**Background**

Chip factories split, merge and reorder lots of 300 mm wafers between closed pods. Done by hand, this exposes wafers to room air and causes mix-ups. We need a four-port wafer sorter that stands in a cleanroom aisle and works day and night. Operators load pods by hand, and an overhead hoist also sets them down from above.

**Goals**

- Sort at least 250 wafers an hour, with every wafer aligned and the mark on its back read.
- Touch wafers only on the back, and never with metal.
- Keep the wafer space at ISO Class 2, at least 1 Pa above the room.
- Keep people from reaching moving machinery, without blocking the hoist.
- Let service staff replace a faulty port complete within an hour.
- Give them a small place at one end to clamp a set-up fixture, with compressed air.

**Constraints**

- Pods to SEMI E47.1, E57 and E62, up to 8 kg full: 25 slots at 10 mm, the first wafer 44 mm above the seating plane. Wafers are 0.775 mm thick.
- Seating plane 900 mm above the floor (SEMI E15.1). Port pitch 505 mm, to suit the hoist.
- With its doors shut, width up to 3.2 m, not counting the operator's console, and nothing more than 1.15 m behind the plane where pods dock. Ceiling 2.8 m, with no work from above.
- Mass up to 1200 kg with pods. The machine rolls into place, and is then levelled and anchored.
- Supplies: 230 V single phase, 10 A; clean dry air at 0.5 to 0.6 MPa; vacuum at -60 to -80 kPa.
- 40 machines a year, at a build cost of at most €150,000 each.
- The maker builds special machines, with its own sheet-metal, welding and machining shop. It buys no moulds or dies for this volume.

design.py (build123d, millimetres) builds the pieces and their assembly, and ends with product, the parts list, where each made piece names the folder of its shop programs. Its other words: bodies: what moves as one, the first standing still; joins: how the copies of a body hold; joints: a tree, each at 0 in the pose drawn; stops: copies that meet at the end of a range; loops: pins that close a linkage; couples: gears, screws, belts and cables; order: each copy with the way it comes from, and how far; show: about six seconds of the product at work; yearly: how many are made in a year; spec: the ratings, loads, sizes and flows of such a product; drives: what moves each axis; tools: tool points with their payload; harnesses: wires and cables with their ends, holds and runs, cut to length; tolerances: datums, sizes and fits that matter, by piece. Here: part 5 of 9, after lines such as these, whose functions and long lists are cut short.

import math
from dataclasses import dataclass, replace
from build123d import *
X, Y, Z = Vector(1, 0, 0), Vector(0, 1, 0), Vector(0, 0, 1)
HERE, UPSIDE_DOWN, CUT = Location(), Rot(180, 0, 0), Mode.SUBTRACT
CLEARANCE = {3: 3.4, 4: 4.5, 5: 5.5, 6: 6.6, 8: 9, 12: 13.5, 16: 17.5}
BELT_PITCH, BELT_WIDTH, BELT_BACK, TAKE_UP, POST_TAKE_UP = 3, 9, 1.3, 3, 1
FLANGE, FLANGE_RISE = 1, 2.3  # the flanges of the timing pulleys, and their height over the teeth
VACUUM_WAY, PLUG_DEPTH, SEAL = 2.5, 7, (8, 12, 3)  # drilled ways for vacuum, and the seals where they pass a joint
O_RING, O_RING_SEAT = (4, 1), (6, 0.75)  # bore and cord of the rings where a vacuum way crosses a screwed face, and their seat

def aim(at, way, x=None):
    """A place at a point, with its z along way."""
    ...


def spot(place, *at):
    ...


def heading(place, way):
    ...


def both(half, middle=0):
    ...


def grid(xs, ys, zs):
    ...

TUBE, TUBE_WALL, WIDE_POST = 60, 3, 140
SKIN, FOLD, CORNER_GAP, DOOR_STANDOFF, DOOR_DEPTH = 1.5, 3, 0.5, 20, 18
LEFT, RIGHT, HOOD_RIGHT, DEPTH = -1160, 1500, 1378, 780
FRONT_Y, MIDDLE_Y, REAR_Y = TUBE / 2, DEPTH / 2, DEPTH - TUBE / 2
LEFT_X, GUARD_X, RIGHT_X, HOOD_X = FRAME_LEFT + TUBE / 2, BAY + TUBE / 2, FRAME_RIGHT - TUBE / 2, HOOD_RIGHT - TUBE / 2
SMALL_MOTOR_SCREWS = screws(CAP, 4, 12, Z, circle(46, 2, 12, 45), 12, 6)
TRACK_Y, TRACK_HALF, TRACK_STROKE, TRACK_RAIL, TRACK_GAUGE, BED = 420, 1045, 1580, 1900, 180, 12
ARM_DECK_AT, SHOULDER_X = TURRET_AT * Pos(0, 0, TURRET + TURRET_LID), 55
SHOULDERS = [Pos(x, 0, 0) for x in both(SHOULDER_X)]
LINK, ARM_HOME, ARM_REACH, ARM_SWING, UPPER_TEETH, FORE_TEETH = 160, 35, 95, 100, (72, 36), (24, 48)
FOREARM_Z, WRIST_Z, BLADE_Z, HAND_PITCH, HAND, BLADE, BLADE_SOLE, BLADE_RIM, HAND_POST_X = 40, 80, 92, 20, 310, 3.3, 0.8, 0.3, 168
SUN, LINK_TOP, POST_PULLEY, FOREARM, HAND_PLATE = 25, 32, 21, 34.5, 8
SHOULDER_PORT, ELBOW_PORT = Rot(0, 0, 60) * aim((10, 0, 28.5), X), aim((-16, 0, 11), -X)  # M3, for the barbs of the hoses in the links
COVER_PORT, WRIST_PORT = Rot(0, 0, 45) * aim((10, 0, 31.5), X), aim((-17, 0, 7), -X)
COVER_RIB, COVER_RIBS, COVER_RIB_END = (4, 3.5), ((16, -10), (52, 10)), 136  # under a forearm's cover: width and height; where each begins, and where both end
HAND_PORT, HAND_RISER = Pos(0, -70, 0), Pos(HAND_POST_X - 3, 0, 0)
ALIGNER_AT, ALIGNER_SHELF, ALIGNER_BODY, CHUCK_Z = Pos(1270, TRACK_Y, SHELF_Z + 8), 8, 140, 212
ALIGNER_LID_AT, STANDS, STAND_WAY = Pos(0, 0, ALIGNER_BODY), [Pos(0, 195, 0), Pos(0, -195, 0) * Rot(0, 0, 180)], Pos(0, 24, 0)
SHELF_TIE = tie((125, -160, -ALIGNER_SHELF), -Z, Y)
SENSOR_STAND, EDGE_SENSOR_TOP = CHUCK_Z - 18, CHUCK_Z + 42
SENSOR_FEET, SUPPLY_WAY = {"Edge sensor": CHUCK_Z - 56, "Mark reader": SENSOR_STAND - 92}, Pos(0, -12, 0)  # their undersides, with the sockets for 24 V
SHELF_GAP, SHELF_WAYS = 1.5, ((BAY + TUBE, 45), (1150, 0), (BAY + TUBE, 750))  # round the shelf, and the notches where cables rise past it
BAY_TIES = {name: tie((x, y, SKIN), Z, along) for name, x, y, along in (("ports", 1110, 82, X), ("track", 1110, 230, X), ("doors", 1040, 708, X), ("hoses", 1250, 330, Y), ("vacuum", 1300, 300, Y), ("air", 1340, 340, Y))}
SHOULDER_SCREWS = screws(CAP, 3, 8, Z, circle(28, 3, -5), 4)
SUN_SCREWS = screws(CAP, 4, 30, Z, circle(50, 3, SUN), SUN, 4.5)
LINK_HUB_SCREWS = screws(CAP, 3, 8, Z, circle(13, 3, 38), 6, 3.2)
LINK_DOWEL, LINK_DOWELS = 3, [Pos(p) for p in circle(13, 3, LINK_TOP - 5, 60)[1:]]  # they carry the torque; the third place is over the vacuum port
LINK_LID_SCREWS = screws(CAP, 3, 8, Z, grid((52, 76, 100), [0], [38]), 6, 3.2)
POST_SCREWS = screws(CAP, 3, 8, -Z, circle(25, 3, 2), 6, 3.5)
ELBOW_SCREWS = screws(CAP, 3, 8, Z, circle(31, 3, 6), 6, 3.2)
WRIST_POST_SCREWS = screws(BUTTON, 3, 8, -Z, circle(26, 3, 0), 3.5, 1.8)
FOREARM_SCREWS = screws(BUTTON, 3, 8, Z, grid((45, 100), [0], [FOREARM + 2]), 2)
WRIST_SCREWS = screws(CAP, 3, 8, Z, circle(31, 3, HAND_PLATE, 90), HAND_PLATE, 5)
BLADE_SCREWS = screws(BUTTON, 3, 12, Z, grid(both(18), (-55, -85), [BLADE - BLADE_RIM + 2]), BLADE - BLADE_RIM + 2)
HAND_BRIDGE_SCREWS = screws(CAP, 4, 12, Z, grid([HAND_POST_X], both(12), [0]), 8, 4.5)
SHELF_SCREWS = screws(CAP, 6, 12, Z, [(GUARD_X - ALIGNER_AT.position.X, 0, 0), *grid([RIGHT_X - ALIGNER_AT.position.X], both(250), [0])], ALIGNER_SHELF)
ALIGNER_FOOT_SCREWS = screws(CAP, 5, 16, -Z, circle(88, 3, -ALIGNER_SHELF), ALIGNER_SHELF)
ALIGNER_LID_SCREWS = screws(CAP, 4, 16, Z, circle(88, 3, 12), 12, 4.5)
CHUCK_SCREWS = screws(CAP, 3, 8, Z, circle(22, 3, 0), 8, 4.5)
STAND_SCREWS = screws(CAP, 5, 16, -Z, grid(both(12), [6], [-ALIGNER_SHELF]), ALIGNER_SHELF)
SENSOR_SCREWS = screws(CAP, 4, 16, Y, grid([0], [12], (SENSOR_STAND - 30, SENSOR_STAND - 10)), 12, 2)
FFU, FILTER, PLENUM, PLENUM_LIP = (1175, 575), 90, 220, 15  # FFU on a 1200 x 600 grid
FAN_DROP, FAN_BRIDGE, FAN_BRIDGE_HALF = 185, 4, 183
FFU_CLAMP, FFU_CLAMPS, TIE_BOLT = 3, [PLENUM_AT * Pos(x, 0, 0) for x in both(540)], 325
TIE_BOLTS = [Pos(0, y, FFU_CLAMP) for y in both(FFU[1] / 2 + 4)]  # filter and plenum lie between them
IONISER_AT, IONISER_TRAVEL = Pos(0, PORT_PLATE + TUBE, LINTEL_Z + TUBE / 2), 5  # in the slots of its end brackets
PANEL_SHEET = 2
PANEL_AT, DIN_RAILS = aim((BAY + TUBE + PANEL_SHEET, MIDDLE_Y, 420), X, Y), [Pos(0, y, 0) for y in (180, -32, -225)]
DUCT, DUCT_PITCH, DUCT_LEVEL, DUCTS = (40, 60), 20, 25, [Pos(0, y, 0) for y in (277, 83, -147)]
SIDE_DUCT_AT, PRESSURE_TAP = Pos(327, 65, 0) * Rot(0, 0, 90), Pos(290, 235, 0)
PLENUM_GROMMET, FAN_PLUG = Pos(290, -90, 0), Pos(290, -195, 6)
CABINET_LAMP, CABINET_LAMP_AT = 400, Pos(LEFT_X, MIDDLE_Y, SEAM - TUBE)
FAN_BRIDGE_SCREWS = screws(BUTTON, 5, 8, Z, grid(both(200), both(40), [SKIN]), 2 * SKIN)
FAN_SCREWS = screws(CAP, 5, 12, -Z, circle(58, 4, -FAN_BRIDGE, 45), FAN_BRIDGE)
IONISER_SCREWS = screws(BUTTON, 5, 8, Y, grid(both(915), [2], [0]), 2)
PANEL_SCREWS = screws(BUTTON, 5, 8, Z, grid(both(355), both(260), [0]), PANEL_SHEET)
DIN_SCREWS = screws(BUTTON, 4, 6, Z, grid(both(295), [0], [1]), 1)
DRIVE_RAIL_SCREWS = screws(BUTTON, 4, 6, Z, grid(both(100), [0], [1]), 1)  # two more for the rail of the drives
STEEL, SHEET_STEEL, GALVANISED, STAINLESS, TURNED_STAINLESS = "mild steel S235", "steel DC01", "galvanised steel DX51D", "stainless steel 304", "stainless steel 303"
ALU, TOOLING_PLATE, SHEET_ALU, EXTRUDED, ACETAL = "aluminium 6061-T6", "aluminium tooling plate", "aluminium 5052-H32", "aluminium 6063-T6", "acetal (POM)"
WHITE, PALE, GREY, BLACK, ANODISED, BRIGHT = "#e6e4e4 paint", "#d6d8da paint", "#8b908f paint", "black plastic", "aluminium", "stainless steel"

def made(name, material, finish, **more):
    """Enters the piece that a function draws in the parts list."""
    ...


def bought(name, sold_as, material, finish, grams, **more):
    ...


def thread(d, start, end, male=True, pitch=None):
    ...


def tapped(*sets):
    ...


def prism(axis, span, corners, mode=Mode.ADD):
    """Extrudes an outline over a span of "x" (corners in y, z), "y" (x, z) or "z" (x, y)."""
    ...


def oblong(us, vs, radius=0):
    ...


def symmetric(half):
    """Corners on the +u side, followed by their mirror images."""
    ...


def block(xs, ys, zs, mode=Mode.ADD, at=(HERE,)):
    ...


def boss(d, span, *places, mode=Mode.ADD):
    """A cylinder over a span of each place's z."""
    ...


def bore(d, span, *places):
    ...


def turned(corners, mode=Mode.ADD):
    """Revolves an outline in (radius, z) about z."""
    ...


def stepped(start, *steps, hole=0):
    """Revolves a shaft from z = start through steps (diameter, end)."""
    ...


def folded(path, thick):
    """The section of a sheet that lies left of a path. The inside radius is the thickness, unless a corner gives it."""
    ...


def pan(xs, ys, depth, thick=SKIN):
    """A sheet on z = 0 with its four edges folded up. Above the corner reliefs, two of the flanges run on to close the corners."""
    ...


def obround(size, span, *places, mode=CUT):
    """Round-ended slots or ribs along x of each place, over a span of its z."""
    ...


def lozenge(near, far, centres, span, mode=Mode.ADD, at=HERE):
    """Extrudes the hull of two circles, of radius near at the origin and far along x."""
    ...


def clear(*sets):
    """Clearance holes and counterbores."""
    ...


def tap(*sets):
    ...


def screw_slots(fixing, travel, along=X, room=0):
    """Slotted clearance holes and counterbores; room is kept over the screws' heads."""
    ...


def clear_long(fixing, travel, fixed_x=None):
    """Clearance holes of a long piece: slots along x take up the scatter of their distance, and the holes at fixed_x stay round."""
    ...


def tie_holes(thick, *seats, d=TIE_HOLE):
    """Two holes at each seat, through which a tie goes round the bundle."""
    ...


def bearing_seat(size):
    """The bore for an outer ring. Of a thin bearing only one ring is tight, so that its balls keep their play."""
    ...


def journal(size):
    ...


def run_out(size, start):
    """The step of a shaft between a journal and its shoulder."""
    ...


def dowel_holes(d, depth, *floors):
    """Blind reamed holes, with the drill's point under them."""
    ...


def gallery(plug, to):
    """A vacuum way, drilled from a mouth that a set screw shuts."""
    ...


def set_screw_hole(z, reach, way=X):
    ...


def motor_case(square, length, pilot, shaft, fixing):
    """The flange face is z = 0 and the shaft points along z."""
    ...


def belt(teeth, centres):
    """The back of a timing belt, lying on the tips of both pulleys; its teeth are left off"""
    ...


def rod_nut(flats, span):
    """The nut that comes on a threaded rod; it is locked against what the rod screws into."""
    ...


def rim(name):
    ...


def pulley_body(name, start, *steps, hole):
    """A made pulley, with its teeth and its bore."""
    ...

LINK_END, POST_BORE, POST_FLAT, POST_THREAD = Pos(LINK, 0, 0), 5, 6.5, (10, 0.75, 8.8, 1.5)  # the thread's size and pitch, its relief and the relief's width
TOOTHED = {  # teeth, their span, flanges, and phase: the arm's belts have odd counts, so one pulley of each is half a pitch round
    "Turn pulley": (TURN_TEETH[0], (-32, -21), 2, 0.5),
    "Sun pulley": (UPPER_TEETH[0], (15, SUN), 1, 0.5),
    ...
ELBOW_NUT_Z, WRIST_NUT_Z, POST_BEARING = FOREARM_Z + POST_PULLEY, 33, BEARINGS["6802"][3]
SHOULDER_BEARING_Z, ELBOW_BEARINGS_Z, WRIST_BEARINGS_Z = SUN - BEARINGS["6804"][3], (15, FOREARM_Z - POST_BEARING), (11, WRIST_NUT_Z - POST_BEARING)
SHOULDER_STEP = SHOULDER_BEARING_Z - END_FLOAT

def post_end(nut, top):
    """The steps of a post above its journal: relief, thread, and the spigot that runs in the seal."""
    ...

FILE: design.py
@made("Shoulder shaft", TURNED_STAINLESS, BRIGHT)
def make_shoulder_shaft():
    """The actuator locates it along its axis, so its bearing floats on the journal. The arm's load turns with the shaft, so the outer ring is the tight one."""
    with BuildPart() as part:
        stepped(-9, (36, -5), (22, SHOULDER_STEP), run_out("6804", SHOULDER_STEP), (journal("6804"), LINK_TOP))
        chamfer(part.edges().sort_by(Axis.Z)[-1], 0.4)
        bore(5, (-9, -1))  # M5 for the vacuum hose's barb
        bore(4.2, (-1, SHOULDER_PORT.position.Z + 1.6))
        bore(3, (-10, 1), SHOULDER_PORT)
        dowel_holes(LINK_DOWEL, 5, *LINK_DOWELS)
        clear(SHOULDER_SCREWS)
        tap(LINK_HUB_SCREWS)
    return part.part


@made("Sun pulley", ALU, ANODISED)
def make_sun_pulley():
    low, _ = TOOTHED["Sun pulley"][1]
    with BuildPart() as part:
        pulley_body("Sun pulley", -1.5, (37.95, 0), (73, 8), (62, low - FLANGE), *rim("Sun pulley"), hole=28)
        bore(bearing_seat("6804"), (SHOULDER_BEARING_Z, SUN))
        clear(SUN_SCREWS)
    return part.part


@made("Upper link", ALU, WHITE)
def make_upper_link():
    with BuildPart() as part:
        lozenge(43, 26, LINK, (2, LINK_TOP))
        lozenge(39, 22, LINK, (8, LINK_TOP), CUT)
        prism("z", (8, LINK_TOP), oblong((46, 106), both(6), 5))
        bore(75, (2, 8))
        obround((12 + POST_TAKE_UP, 12), (2, 8), LINK_END)  # the elbow post slides in it to tension the belt
        screw_slots(POST_SCREWS.at(LINK_END), POST_TAKE_UP)
        tap(LINK_LID_SCREWS)
    return part.part


@made("Link lid", ALU, WHITE)
def make_link_lid():
    with BuildPart() as part:
        lozenge(43, 26, LINK, (LINK_TOP, LINK_TOP + 6))
        bore(39 + POST_TAKE_UP, (LINK_TOP, LINK_TOP + 6), LINK_END)
        bore(LINK_DOWEL, (5, 11), *LINK_DOWELS)
        clear(LINK_HUB_SCREWS, LINK_LID_SCREWS)
    return part.part

@made("Elbow post", TURNED_STAINLESS, BRIGHT)
def make_elbow_post():
    shoulder, top = ELBOW_BEARINGS_Z[0], ELBOW_NUT_Z + 9
    with BuildPart() as part:
        stepped(5, (11.96, 8), (32, 14), (17.5, shoulder), run_out("6802", shoulder), (journal("6802"), FOREARM_Z - 1), (14.96, ELBOW_NUT_Z - 0.5), *post_end(ELBOW_NUT_Z, top))
        chamfer(part.edges().sort_by(Axis.Z)[-1], 0.5)
        bore(POST_BORE, (ELBOW_PORT.position.Z, top))
        bore(3, (-16, 0), ELBOW_PORT)
        block((POST_FLAT, 8), both(8), (FOREARM_Z, ELBOW_NUT_Z), CUT)  # flat that holds the post pulley
        tap(POST_SCREWS)
    return part.part


@made("Elbow pulley", ALU, ANODISED)
def make_elbow_pulley():
    (low, high), (lower, upper) = TOOTHED["Elbow pulley"][1], ELBOW_BEARINGS_Z
    with BuildPart() as part:
        pulley_body("Elbow pulley", low - FLANGE, *rim("Elbow pulley"), (30, high + FLANGE + 2), (38, FOREARM_Z), hole=21)
        bore(bearing_seat("6802"), (low - FLANGE, lower + POST_BEARING))
        bore(bearing_seat("6802"), (upper, FOREARM_Z))
        tap(ELBOW_SCREWS.at(Pos(0, 0, FOREARM_Z)))
    return part.part


def bearing_spacer(lower, upper):
    """The post's nut clamps both inner rings against it, and not against the balls. Its ground length sets the preload."""
    with BuildPart() as part:
        stepped(lower + POST_BEARING, (17.5, upper), hole=15.1)
    return part.part


@made("Elbow spacer", TURNED_STAINLESS, BRIGHT)
def make_elbow_spacer():
    return bearing_spacer(*ELBOW_BEARINGS_Z)


@made("Wrist spacer", TURNED_STAINLESS, BRIGHT)
def make_wrist_spacer():
    return bearing_spacer(*WRIST_BEARINGS_Z)


@made("Post pulley", ALU, ANODISED)
def make_post_pulley():
    low, _ = TOOTHED["Post pulley"][1]
    with BuildPart() as part:
        pulley_body("Post pulley", 0, (17.8, low - FLANGE), *rim("Post pulley"), hole=15)
        block((POST_FLAT + 0.02, 7.6), both(4), (0, POST_PULLEY))
    return part.part


@made("Forearm", ALU, WHITE)
def make_forearm():
    with BuildPart() as part:
        lozenge(24, 31, LINK, (0, FOREARM))
        lozenge(20, 27, LINK, (6, FOREARM), CUT)
        boss(10, (4 - FOREARM, -2), *FOREARM_SCREWS.seats)
        bore(21, (0, 6))
        obround((34 + POST_TAKE_UP, 34), (3.5, 6), LINK_END)  # the wrist post slides in it to tension the belt
        obround((28, 9), (3.5, 6), LINK_END * Pos(-20, 0, 0))  # room for the wrist post's barb
        screw_slots(WRIST_POST_SCREWS.at(LINK_END), POST_TAKE_UP)
        clear(ELBOW_SCREWS)
        tap(FOREARM_SCREWS)
    return part.part


@made("Forearm cover", ALU, WHITE)
def make_forearm_cover():
    """Its boss takes the vacuum from the top of the elbow post. Two ribs stiffen it; the shorter one begins where the hose has dropped below it."""
    seal = POST_PULLEY + 5.5
    with BuildPart() as part:
        lozenge(24, 31, LINK, (FOREARM, FOREARM + 2))
        for start, y in COVER_RIBS:
            obround((COVER_RIB_END - start, COVER_RIB[0]), (FOREARM - COVER_RIB[1], FOREARM), Pos((start + COVER_RIB_END) / 2, y, 0), mode=Mode.ADD)
        boss(20, (seal, FOREARM))
        bore(SEAL[1], (seal, seal + SEAL[2]))
        bore(SEAL[0] + 1, (seal, FOREARM - 1))
        bore(3, (-10, 0), COVER_PORT)
        bore(39 + POST_TAKE_UP, (FOREARM, FOREARM + 2), LINK_END)
        clear(FOREARM_SCREWS)
    return part.part


@made("Wrist post", TURNED_STAINLESS, BRIGHT)
def make_wrist_post():
    shoulder, top = WRIST_BEARINGS_Z[0], WRIST_NUT_Z + 10.5
    with BuildPart() as part:
        stepped(3.5, (33.95, 10), (17.5, shoulder), run_out("6802", shoulder), (journal("6802"), WRIST_NUT_Z - 0.5), *post_end(WRIST_NUT_Z, top))
        chamfer(part.edges().sort_by(Axis.Z)[-1], 0.5)
        bore(POST_BORE, (WRIST_PORT.position.Z - 1.6, top))
        bore(3, (-17, 0), WRIST_PORT)
        tap(WRIST_POST_SCREWS)
    return part.part


@made("Wrist pulley", ALU, ANODISED)
def make_wrist_pulley():
    top, foot = WRIST_Z - FOREARM_Z, TOOTHED["Wrist pulley"][1][0] - FLANGE
    with BuildPart() as part:
        pulley_body("Wrist pulley", foot, *rim("Wrist pulley"), (38, top), hole=21)
        bore(bearing_seat("6802"), (foot, WRIST_BEARINGS_Z[0] + POST_BEARING))
        bore(bearing_seat("6802"), (WRIST_BEARINGS_Z[1], top))
        tap(WRIST_SCREWS.at(Pos(0, 0, top)))
    return part.part


@bought("Upper belt", "timing belt 3 mm pitch, 483 x 9", "rubber PU", "black rubber", 11)
def make_upper_belt():
    return belt(UPPER_TEETH, LINK)


@bought("Forearm belt", "timing belt 3 mm pitch, 429 x 9", "rubber PU", "black rubber", 10)
def make_forearm_belt():
    return belt(FORE_TEETH, LINK)


def beyond(start, through, by):
    """The mouth of a way that is drilled through one point to another."""
    way = (through - start).normalized()
    return aim(through + way * by, way, Z)


BRACKET_PLUG = beyond(spot(HAND_PORT, 0, 0, 5), spot(SHOULDERS[0], 0, 0, 5), 20.5)
POST_PLUG = aim((HAND_POST_X + 8, 0, 5), X)
BRIDGE_PLUG = beyond(spot(HAND_PORT, 0, 0, -4), spot(HAND_RISER, 0, 0, -4), 10)


def ring_seat(at):
    bore(O_RING_SEAT[0], (-O_RING_SEAT[1], 0), at)


def wrist_seat(at):
    """The seal's seat over the wrist post, and the screws of the wrist pulley."""
    bore(SEAL[1], (0, SEAL[2]), at)
    bore(SEAL[0] + 1, (0, 6.5), at)
    clear(WRIST_SCREWS.at(at))


@made("Hand bracket", ALU, ANODISED)
def make_hand_bracket():
    seat = BLADE_Z - WRIST_Z
    with BuildPart() as part:
        prism("z", (0, seat), [(-SHOULDER_X - 21, 21, 21), (-SHOULDER_X - 21, -30, 10), (-28, -95), (28, -95), (28, -45), (21 - SHOULDER_X, 21, 10)])
        block(both(SHOULDER_X + 21), (-45, 21), (HAND_PLATE, seat), CUT)
        wrist_seat(SHOULDERS[0])
        gallery(BRACKET_PLUG, spot(HAND_PORT, 0, 0, 5))
        bore(3.2, (3, seat), HAND_PORT)
        ring_seat(HAND_PORT * Pos(0, 0, seat))
        tap(BLADE_SCREWS.at(Pos(0, 0, seat)))
    return part.part


@made("Hand post", ALU, ANODISED)
def make_hand_post():
    """It carries the upper hand round the edge of the lower hand's wafer."""
    seat = BLADE_Z + HAND_PITCH - WRIST_Z
    with BuildPart() as part:
        prism("z", (0, HAND_PLATE), [(SHOULDER_X - 21, 21, 20), (SHOULDER_X - 21, -21, 20), (HAND_POST_X + 8, -21), (HAND_POST_X + 8, 21)])
        block(both(8, HAND_POST_X), both(21), (HAND_PLATE, seat - HAND_PLATE))
        wrist_seat(SHOULDERS[1])
        gallery(POST_PLUG, spot(SHOULDERS[1], 0, 0, 5))
        bore(3.2, (3, seat), HAND_RISER)
        ring_seat(HAND_RISER * Pos(0, 0, seat - HAND_PLATE))
        tap(HAND_BRIDGE_SCREWS.at(Pos(0, 0, seat)))
    return part.part


@made("Hand bridge", ALU, ANODISED)
def make_hand_bridge():
    """A notch in its end gives the gun drill a face that is square to the vacuum way."""
    end, mouth, across = HAND_POST_X + 8, BRIDGE_PLUG.position, heading(BRIDGE_PLUG, -Y)
    toe, heel = mouth + across * ((end - mouth.X) / across.X), mouth + across * 5
    notch = [(toe.X, toe.Y), (heel.X, heel.Y, 2.5), (end, 12)]
    with BuildPart() as part:
        prism("z", (-HAND_PLATE, 0), [(end, 21), (end - 21, 21, 20), (0, -45, 20), (-28, -45), (-28, -95), (28, -95), (end, -21), *notch])
        gallery(BRIDGE_PLUG, spot(HAND_PORT, 0, 0, -4))
        bore(3.2, (-6, 0), HAND_PORT)
        ring_seat(HAND_PORT)
        bore(3.2, (-HAND_PLATE, -2), HAND_RISER)
        clear(HAND_BRIDGE_SCREWS)
        tap(BLADE_SCREWS)
    return part.part


BLADE_PLAN = symmetric([(28, -45, 2), (28, 110 - HAND, 30), (62, 55 - HAND, 30), (62, -80 - HAND, 10), (38, -80 - HAND, 10), (38, 40 - HAND, 30)])


@made("Blade", "ceramic Al2O3", "#eee8d8 plastic")
def make_blade():
    """The wafer lies only on the three raised rims round the vacuum ports."""
    with BuildPart() as part:
        prism("z", (BLADE_SOLE, BLADE - BLADE_RIM), BLADE_PLAN)
        channel = [(2, -68), (2, 62 - HAND), (35, 62 - HAND), (52, 30 - HAND), (52, -62 - HAND), (48, -62 - HAND), (48, 29 - HAND), (33, 58 - HAND)]
        prism("z", (BLADE_SOLE, BLADE_SOLE + 0.8), symmetric(channel), CUT)
        ports = [Pos(0, 60 - HAND), Pos(-50, -58 - HAND), Pos(50, -58 - HAND)]
        boss(19, (BLADE - BLADE_RIM, BLADE), *ports)
        bore(16, (BLADE - BLADE_RIM, BLADE), *ports)
        bore(2, (0, BLADE), *ports)
        clear(BLADE_SCREWS)
    return part.part


@made("Blade sole", "ceramic Al2O3", "#eee8d8 plastic")
def make_blade_sole():
    """Glass-bonded under the blade, it closes the vacuum channel."""
    with BuildPart() as part:
        prism("z", (0, BLADE_SOLE), BLADE_PLAN)
        bore(3, (0, BLADE_SOLE), HAND_PORT)
        clear(BLADE_SCREWS)
    return part.part


@made("Blade clamp", STAINLESS, BRIGHT)
def make_blade_clamp():
    with BuildPart() as part:
        prism("z", (BLADE - BLADE_RIM, BLADE - BLADE_RIM + 2), oblong(both(26), (-93, -47), 4))
        clear(BLADE_SCREWS)
    return part.part


# ---------------------------------------------------------------- Aligner
ALIGNER_MOTOR = "servo motor 50 W 200 V with 10:1 planetary gearbox and rotary vacuum union"


@made("Aligner shelf", ALU, ANODISED)
def make_aligner_shelf():
    """It roofs the electrics and parts them from the clean space; its two tongues reach between the posts to the skins."""
    own, span = Pos(-ALIGNER_AT.position.X, -TRACK_Y), (-ALIGNER_SHELF, 0)
    middle, wide, tongue = (GUARD_X + RIGHT_X) / 2, (RIGHT_X - GUARD_X + TUBE) / 2 - 5, (RIGHT_X - GUARD_X - TUBE) / 2 - SHELF_GAP
    front = [(tongue, SHELF_GAP, 2), (tongue, TUBE + SHELF_GAP, 4), (wide, TUBE + SHELF_GAP, 4)]
    corners = symmetric(front + [(x, DEPTH - y, radius) for x, y, radius in reversed(front)])
    with BuildPart() as part:
        prism("z", span, [(middle + x + own.position.X, y + own.position.Y, radius) for x, y, radius in corners])
        bore(28, span, *[own * Pos(way) for way in SHELF_WAYS])
        bore(40, span)
        bore(18, span, *[stand * STAND_WAY for stand in STANDS])
        bore(13, span, *[stand * SUPPLY_WAY for stand in STANDS])
        tie_holes(ALIGNER_SHELF, SHELF_TIE)
        clear(SHELF_SCREWS, ALIGNER_FOOT_SCREWS, STAND_SCREWS.at(*STANDS))
    return part.part


@made("Aligner housing", ALU, ANODISED)
def make_aligner_housing():
    with BuildPart() as part:
        stepped(0, (100, ALIGNER_BODY), hole=76)
        tap(ALIGNER_FOOT_SCREWS, ALIGNER_LID_SCREWS.at(ALIGNER_LID_AT))
    return part.part


@made("Aligner lid", ALU, "black paint")
def make_aligner_lid():
    with BuildPart() as part:
        stepped(0, (100, 12), hole=30)
        clear(ALIGNER_LID_SCREWS, SMALL_MOTOR_SCREWS)
    return part.part


@bought("Aligner motor", ALIGNER_MOTOR, ALU, "black paint", 720, threads=tapped(SMALL_MOTOR_SCREWS))
def make_aligner_motor():
    with BuildPart() as part:
        add(motor_case(42, 110, 30, 8, SMALL_MOTOR_SCREWS))
        bore(3, (-110, 0))
    return part.part


@bought("Aligner motor shaft", ALIGNER_MOTOR, "steel C45", BRIGHT, 17)
def make_aligner_motor_shaft():
    with BuildPart() as part:
        stepped(-20, (8, 30), hole=3)
    return part.part


@made("Chuck spindle", TURNED_STAINLESS, BRIGHT)
def make_chuck_spindle():
    top = CHUCK_Z - ALIGNER_BODY
    with BuildPart() as part:
        stepped(14, (20, top - 16), (30, top - 8), hole=3)
        bore(8, (14, 30))
        set_screw_hole(22, 10)
        tap(CHUCK_SCREWS.at(Pos(0, 0, top)))
    return part.part


@made("Chuck", "PEEK ESD", BLACK)
def make_chuck():
    """It holds the middle of the wafer only: the blade passes on both sides, and the edge runs free through the sensor."""
    with BuildPart() as part:
        stepped(-8, (60, 0), hole=3)
        for radius in (18, 25):
            turned(oblong(both(1, radius), (-0.5, 0)), CUT)
        bore(7, (-0.5, 0))
        block((0, 25), both(1), (-0.5, 0), CUT, [Rot(0, 0, a) for a in (60, 180, 300)])
        clear(CHUCK_SCREWS)
    return part.part


@made("Sensor stand", ALU, ANODISED)
def make_sensor_stand():
    with BuildPart() as part:
        block(both(20), (0, 12), (0, SENSOR_STAND))
        clear(SENSOR_SCREWS)
        tap(STAND_SCREWS)
    return part.part


@bought("Edge sensor", "through-beam line sensor 28 wide, Ethernet, 24 V 3 W", ALU, "black paint", 260, threads=tapped(SENSOR_SCREWS))
def make_edge_sensor():
    with BuildPart() as part:
        prism("x", both(12), oblong((-68, 0), (SENSOR_FEET["Edge sensor"], EDGE_SENSOR_TOP), 3))
        block(both(12), (-68, -22), both(20, CHUCK_Z), CUT)
        tap(SENSOR_SCREWS)
    return part.part


@bought("Mark reader", "wafer mark camera with light, Ethernet, 24 V 6 W", ALU, "black paint", 420, threads=tapped(SENSOR_SCREWS))
def make_mark_reader():
    """It looks up at the wafer's back, where SEMI M1 and T7 put the mark."""
    with BuildPart() as part:
        prism("z", (SENSOR_FEET["Mark reader"], SENSOR_STAND), oblong(both(26), (-76, 0), 4))
        bore(30, (SENSOR_STAND - 4, SENSOR_STAND), Pos(0, -50, 0))
        tap(SENSOR_SCREWS)
    return part.part


# ---------------------------------------------------------------- Fan filter units and electrics
FAN = "EC centrifugal fan motor with impeller 310, 230 V 170 W"


@bought("Final filter", "U16 filter 1175 x 575 x 90 with gaskets on both faces", EXTRUDED, "white plastic", 7500)
def make_final_filter():
    """Its foam gaskets are drawn as part of the frame, squeezed by a third"""
    with BuildPart() as part:
        block(both(FFU[0] / 2), both(FFU[1] / 2), (0, FILTER))
        block(both(FFU[0] / 2 - 15), both(FFU[1] / 2 - 15), (0, 8), CUT, [HERE, Pos(0, 0, FILTER - 8)])
    return part.part


@made("Plenum", SHEET_ALU, ANODISED)
def make_plenum():
    """Four lips bear on the filter's upper gasket. Those at the ends are folded outward, so that the punch gets in for the long walls."""
    long, wide, wall = FFU[0] / 2 - PLENUM_LIP, FFU[1] / 2, PLENUM - 3 * SKIN
    end_lip, side_lip = [(long + PLENUM_LIP, PLENUM), (long, PLENUM), (long, wall)], [(wide, wall), (wide, PLENUM), (wide - PLENUM_LIP, PLENUM)]
    with BuildPart() as part:
        pan(both(long + SKIN), both(wide), wall)
        for axis, lip, span in (("y", end_lip, wide), ("x", side_lip, long - CORNER_GAP)):
            for path in (lip, [(-u, z) for u, z in reversed(lip)]):
                prism(axis, both(span), folded(path, SKIN))
        bore(270, (0, SKIN))
        bore(20, (-SKIN, 0), UPSIDE_DOWN * PLENUM_GROMMET)
        clear(FAN_BRIDGE_SCREWS.at(UPSIDE_DOWN))
    return part.part


@bought("Plenum grommet", "membrane cable grommet 20", "rubber EPDM", "black rubber", 3)
def make_plenum_grommet():
    with BuildPart() as part:
        stepped(-SKIN - 2, (21.4, -SKIN), (20, 0), (26, 2), hole=12)
    return part.part


@made("Fan bridge", STEEL, "zinc steel")
def make_fan_bridge():
    half = [(FAN_BRIDGE_HALF, -FAN_DROP), (FAN_BRIDGE_HALF, -SKIN), (218, -SKIN)]
    with BuildPart() as part:
        prism("y", both(55), folded(half[::-1] + [(-x, z) for x, z in half], FAN_BRIDGE))
        clear(FAN_SCREWS.at(Pos(0, 0, -FAN_DROP)))
        tap(FAN_BRIDGE_SCREWS)
    return part.part


@bought("Inlet ring", "inlet ring with guard grille for a 310 impeller", GALVANISED, "zinc steel", 900)
def make_inlet_ring():
    with BuildPart() as part:
        turned(folded([(220, SKIN), (100, SKIN, 28), (100, -36)], SKIN))
        block(both(150), both(1.5), (SKIN, SKIN + 2), at=[Rot(0, 0, a) for a in (45, 135)])
        for radius in range(8, 130, 10):
            turned(oblong(both(1, radius), (SKIN + 1.5, SKIN + 3.5)))
        clear(FAN_BRIDGE_SCREWS)
    return part.part


@bought("Fan motor", FAN, ALU, "black paint", 1700, threads=tapped(FAN_SCREWS))
def make_fan_motor():
    with BuildPart() as part:
        stepped(0, (110, 35), (92, 68))
        bore(12.1, (25, 68))
        tap(FAN_SCREWS)
    return part.part


@bought("Impeller", FAN, "PA6-GF30", BLACK, 900)
def make_impeller():
    with BuildPart() as part:
        stepped(25, (12, 70), (310, 73), (96, 100))
        block(both(52), both(1.2), (73, 150), at=[Rot(0, 0, 360 * k / 7) * Pos(124, 0, 0) * Rot(0, 0, 62) for k in range(7)])
        stepped(150, (310, 153), hole=210)
    return part.part


@bought("Prefilter", "G4 panel filter 500 x 500 x 25 in a holding frame 100 deep", "PP", "white plastic", 900)
def make_prefilter():
    """The frame holds the media 75 above the inlet ring, so that the fan draws through all of it."""
    with BuildPart() as part:
        block(both(250), both(250), (0, 100))
        block(both(240), both(240), (0, 77), CUT, [HERE, Pos(0, 0, 98)])
    return part.part


@made("Filter clamp", SHEET_ALU, ANODISED)
def make_filter_clamp():
    """An angle across the plenum, whose deep walls spread the load over the gaskets. Its forked front end slips off a slackened bolt."""
    front, rear = TIE_BOLTS
    with BuildPart() as part:
        prism("y", both(rear.position.Y + 12), folded([(-16, 0), (18, 0), (18, 25)], FFU_CLAMP))
        obround((30 + CLEARANCE[6], CLEARANCE[6]), (-FFU_CLAMP, 0), front * aim((0, -15, 0), Z, Y))
        bore(CLEARANCE[6], (-FFU_CLAMP, 0), rear)
    return part.part


@bought("Tie bolt", "tie bolt M6 x 325 with flanged hexagon head", STEEL, "zinc steel", 75, threads=[thread(6, (0, 0, 30 - TIE_BOLT), (0, 0, -TIE_BOLT))])
def make_tie_bolt():
    with BuildPart() as part:
        stepped(-TIE_BOLT, (6, 0), (14, 1.5))
        rod_nut(10, (1.5, 6.5))
    return part.part


@bought("Ioniser", "ioniser bar 1800, 24 V 10 W", "ABS", "white plastic", 1500)
def make_ioniser():
    with BuildPart() as part:
        block(both(925), (0, 2), both(12))
        prism("x", both(900), oblong((2, 32), both(25), 4))
        boss(12, (-33, -25), *[Pos(x, 17, 0) for x in range(-840, 841, 120)])
        clear_long(IONISER_SCREWS, IONISER_TRAVEL)
    return part.part


@made("Electrical plate", GALVANISED, "zinc steel")
def make_electrical_plate():
    with BuildPart() as part:
        prism("z", (-PANEL_SHEET, 0), oblong(both(375), both(297), 3))
        for seat, wide, high in ((BAY_TIES["ports"], 44, 40), (BAY_TIES["track"], 36, 40), (BAY_TIES["doors"], 24, 16)):
            prism("z", (-PANEL_SHEET, 0), oblong(both(wide / 2, seat.position.Y - MIDDLE_Y), both(high, -297), 10), CUT)  # ways into the chamber
        bore(5, (-PANEL_SHEET, 0), PRESSURE_TAP)
        clear(PANEL_SCREWS)
        tap(DIN_SCREWS.at(*DIN_RAILS), DRIVE_RAIL_SCREWS.at(DIN_RAILS[1]))
    return part.part


@bought("DIN rail", "top-hat rail EN 60715 35 x 7.5 x 610", STEEL, "zinc steel", 200)
def make_din_rail():
    with BuildPart() as part:
        prism("x", both(305), symmetric([(13.5, 0), (13.5, 6.5), (17.5, 6.5), (17.5, 7.5), (12.5, 7.5), (12.5, 1)]))
        clear(DIN_SCREWS, DRIVE_RAIL_SCREWS)
    return part.part


def duct(length):
    wide, high = DUCT
    block(both(length / 2), both(wide / 2), (0, high))
    block(both(length / 2), both(wide / 2 - SKIN), (SKIN, high - SKIN), CUT)


@bought("Duct", "self-adhesive slotted wiring duct 40 x 60 x 614 with hinged lid", "PVC", "#8b908f plastic", 260)
def make_duct():
    with BuildPart() as part:
        duct(2 * SIDE_DUCT_AT.position.X - DUCT[0])
        block(both(6), both(DUCT[0]), (8, DUCT[1] - 8), CUT, [Pos(DUCT_PITCH * k, 0, 0) for k in range(-14, 15)])
    return part.part


@bought("Side duct", "self-adhesive wiring duct 40 x 60 x 464 with hinged lid", "PVC", "#8b908f plastic", 200)
def make_side_duct():
    with BuildPart() as part:
        duct(DUCTS[0].position.Y - DUCTS[-1].position.Y + DUCT[0])
        block(both(DUCT[0] / 2 - SKIN), (0, DUCT[0]), (SKIN, DUCT[1] - 8), CUT, [Pos(at.position.Y - SIDE_DUCT_AT.position.Y, 0, 0) for at in DUCTS])
    return part.part


@bought("Cabinet lamp", "self-adhesive LED bar 400, 24 V 6 W", "PC", "white plastic", 160)
def make_cabinet_lamp():
    with BuildPart() as part:
        prism("y", both(CABINET_LAMP / 2), symmetric([(15, 0), (15, -22, 10)]))
    return part.part


SWITCHGEAR = {  # rail, places along it, (width, height, depth), grams, rating
    "Mains filter": (0, [-200], (50, 90, 65), 400, "mains filter 230 V 10 A"),
    "Breaker": (0, [-140, -100, -60], (36, 85, 70), 240, "circuit breaker, two poles, 230 V 6 A"),
    "Contactor": (0, [-10, 50], (45, 78, 88), 350, "contactor 9 A, coil 24 V, mirror contact"),
    "Safety controller": (0, [120], (90, 100, 115), 520, "safety controller 24 V, six dual inputs, monitored manual reset, delayed outputs, with a two-channel relay module 6 A"),
    "Power supply": (0, [200], (65, 100, 127), 1300, "power supply 230 V to 24 V 20 A"),
    "Pressure sensor": (0, [260], (50, 70, 40), 100, "differential pressure transmitter 0 to 25 Pa, 24 V"),
    "Robot drive": (1, [-20], (220, 140, 150), 3800, "six-axis servo drive 230 V 1 kW with safe torque off"),
    "Port drive": (1, [-220], (140, 140, 130), 2200, "four-axis servo drive 230 V 400 W with safe torque off"),
    "Computer": (1, [200], (140, 140, 120), 2000, "fanless computer 24 V 80 W with field inputs and outputs"),
    "Terminal strip": (2, [-140], (310, 55, 45), 620, "58 spring and fuse terminals 4 mm2 with end stops, and a partition between 230 V and 24 V"),
    "Vacuum valves": (2, [80], (70, 70, 60), 350, "three vacuum valves 24 V 1 W with pressure switches"),
    "Air regulator": (2, [200], (55, 75, 70), 450, "filter regulator 0.6 MPa with soft-start and dump valve 24 V"),
}
FINNED = ("Power supply", "Robot drive", "Port drive", "Computer")
METAL_CASED = (*FINNED, "Mains filter", "Vacuum valves", "Air regulator")
for name, (_, _, _, grams, rating) in SWITCHGEAR.items():
    bought(name, rating, *((ALU, ANODISED) if name in METAL_CASED else ("PC-ABS V0", "#c4c6c4 plastic")), grams)


def make_switchgear(name):
    wide, high, deep = SWITCHGEAR[name][2]
    step, brow = 0.7 * deep, 0.3 * high
    with BuildPart() as part:
        clip = [(17.5, 7.5), (17.5, 6.5), (17, 6.5), (17.6, 4)]  # EN 60715
        prism("x", both(wide / 2), symmetric(clip + [(high / 2, 4), (high / 2, step), (brow, step), (brow, deep)]))
        if name == "Breaker":
            prism("x", both(wide / 2 - 4), [(-6, deep), (6, deep), (11, deep + 9), (6, deep + 11)])  # toggle
        if name in ("Mains filter", "Breaker", "Contactor", "Safety controller", "Power supply"):
            block(both(3), both(3), (-4, 0), CUT, [Pos(p) for p in grid(both(wide / 4), both(0.4 * high), [step])])  # ways to the terminal screws
        if name == "Terminal strip":
            block(both(0.3), both(high / 2), (step, deep), CUT, [Pos(5.2 * k, 0, 0) for k in range(-29, 30)])
        if name == "Vacuum valves":
            block(both(0.5), both(high / 2), (step, deep), CUT, [Pos(x, 0, 0) for x in both(wide / 6)])
        if name == "Air regulator":
            boss(28, (0, 26), aim((0, -high / 2, 24), -Y))  # filter bowl
            boss(20, (0, 24), aim((0, brow, deep - 10.5), Y))  # setting knob
        if name in FINNED:
            block(both(4), both(high / 2), both(2), CUT, [Pos(p) for p in grid(both(wide / 2), [0], range(15, int(step) - 5, 10))])  # cooling fins
    return part.part


# ---------------------------------------------------------------- Assembly: places, order, joins and joints
PLACES, BODIES = {}, {"frame": []}
JOINS, JOINTS, STOPS, LOOPS, COUPLES, DRIVES, TOOLS, MATES, FLOWS = ([] for _ in range(9))


def xyz(vector):
    return [round(value, 4) + 0 for value in vector]
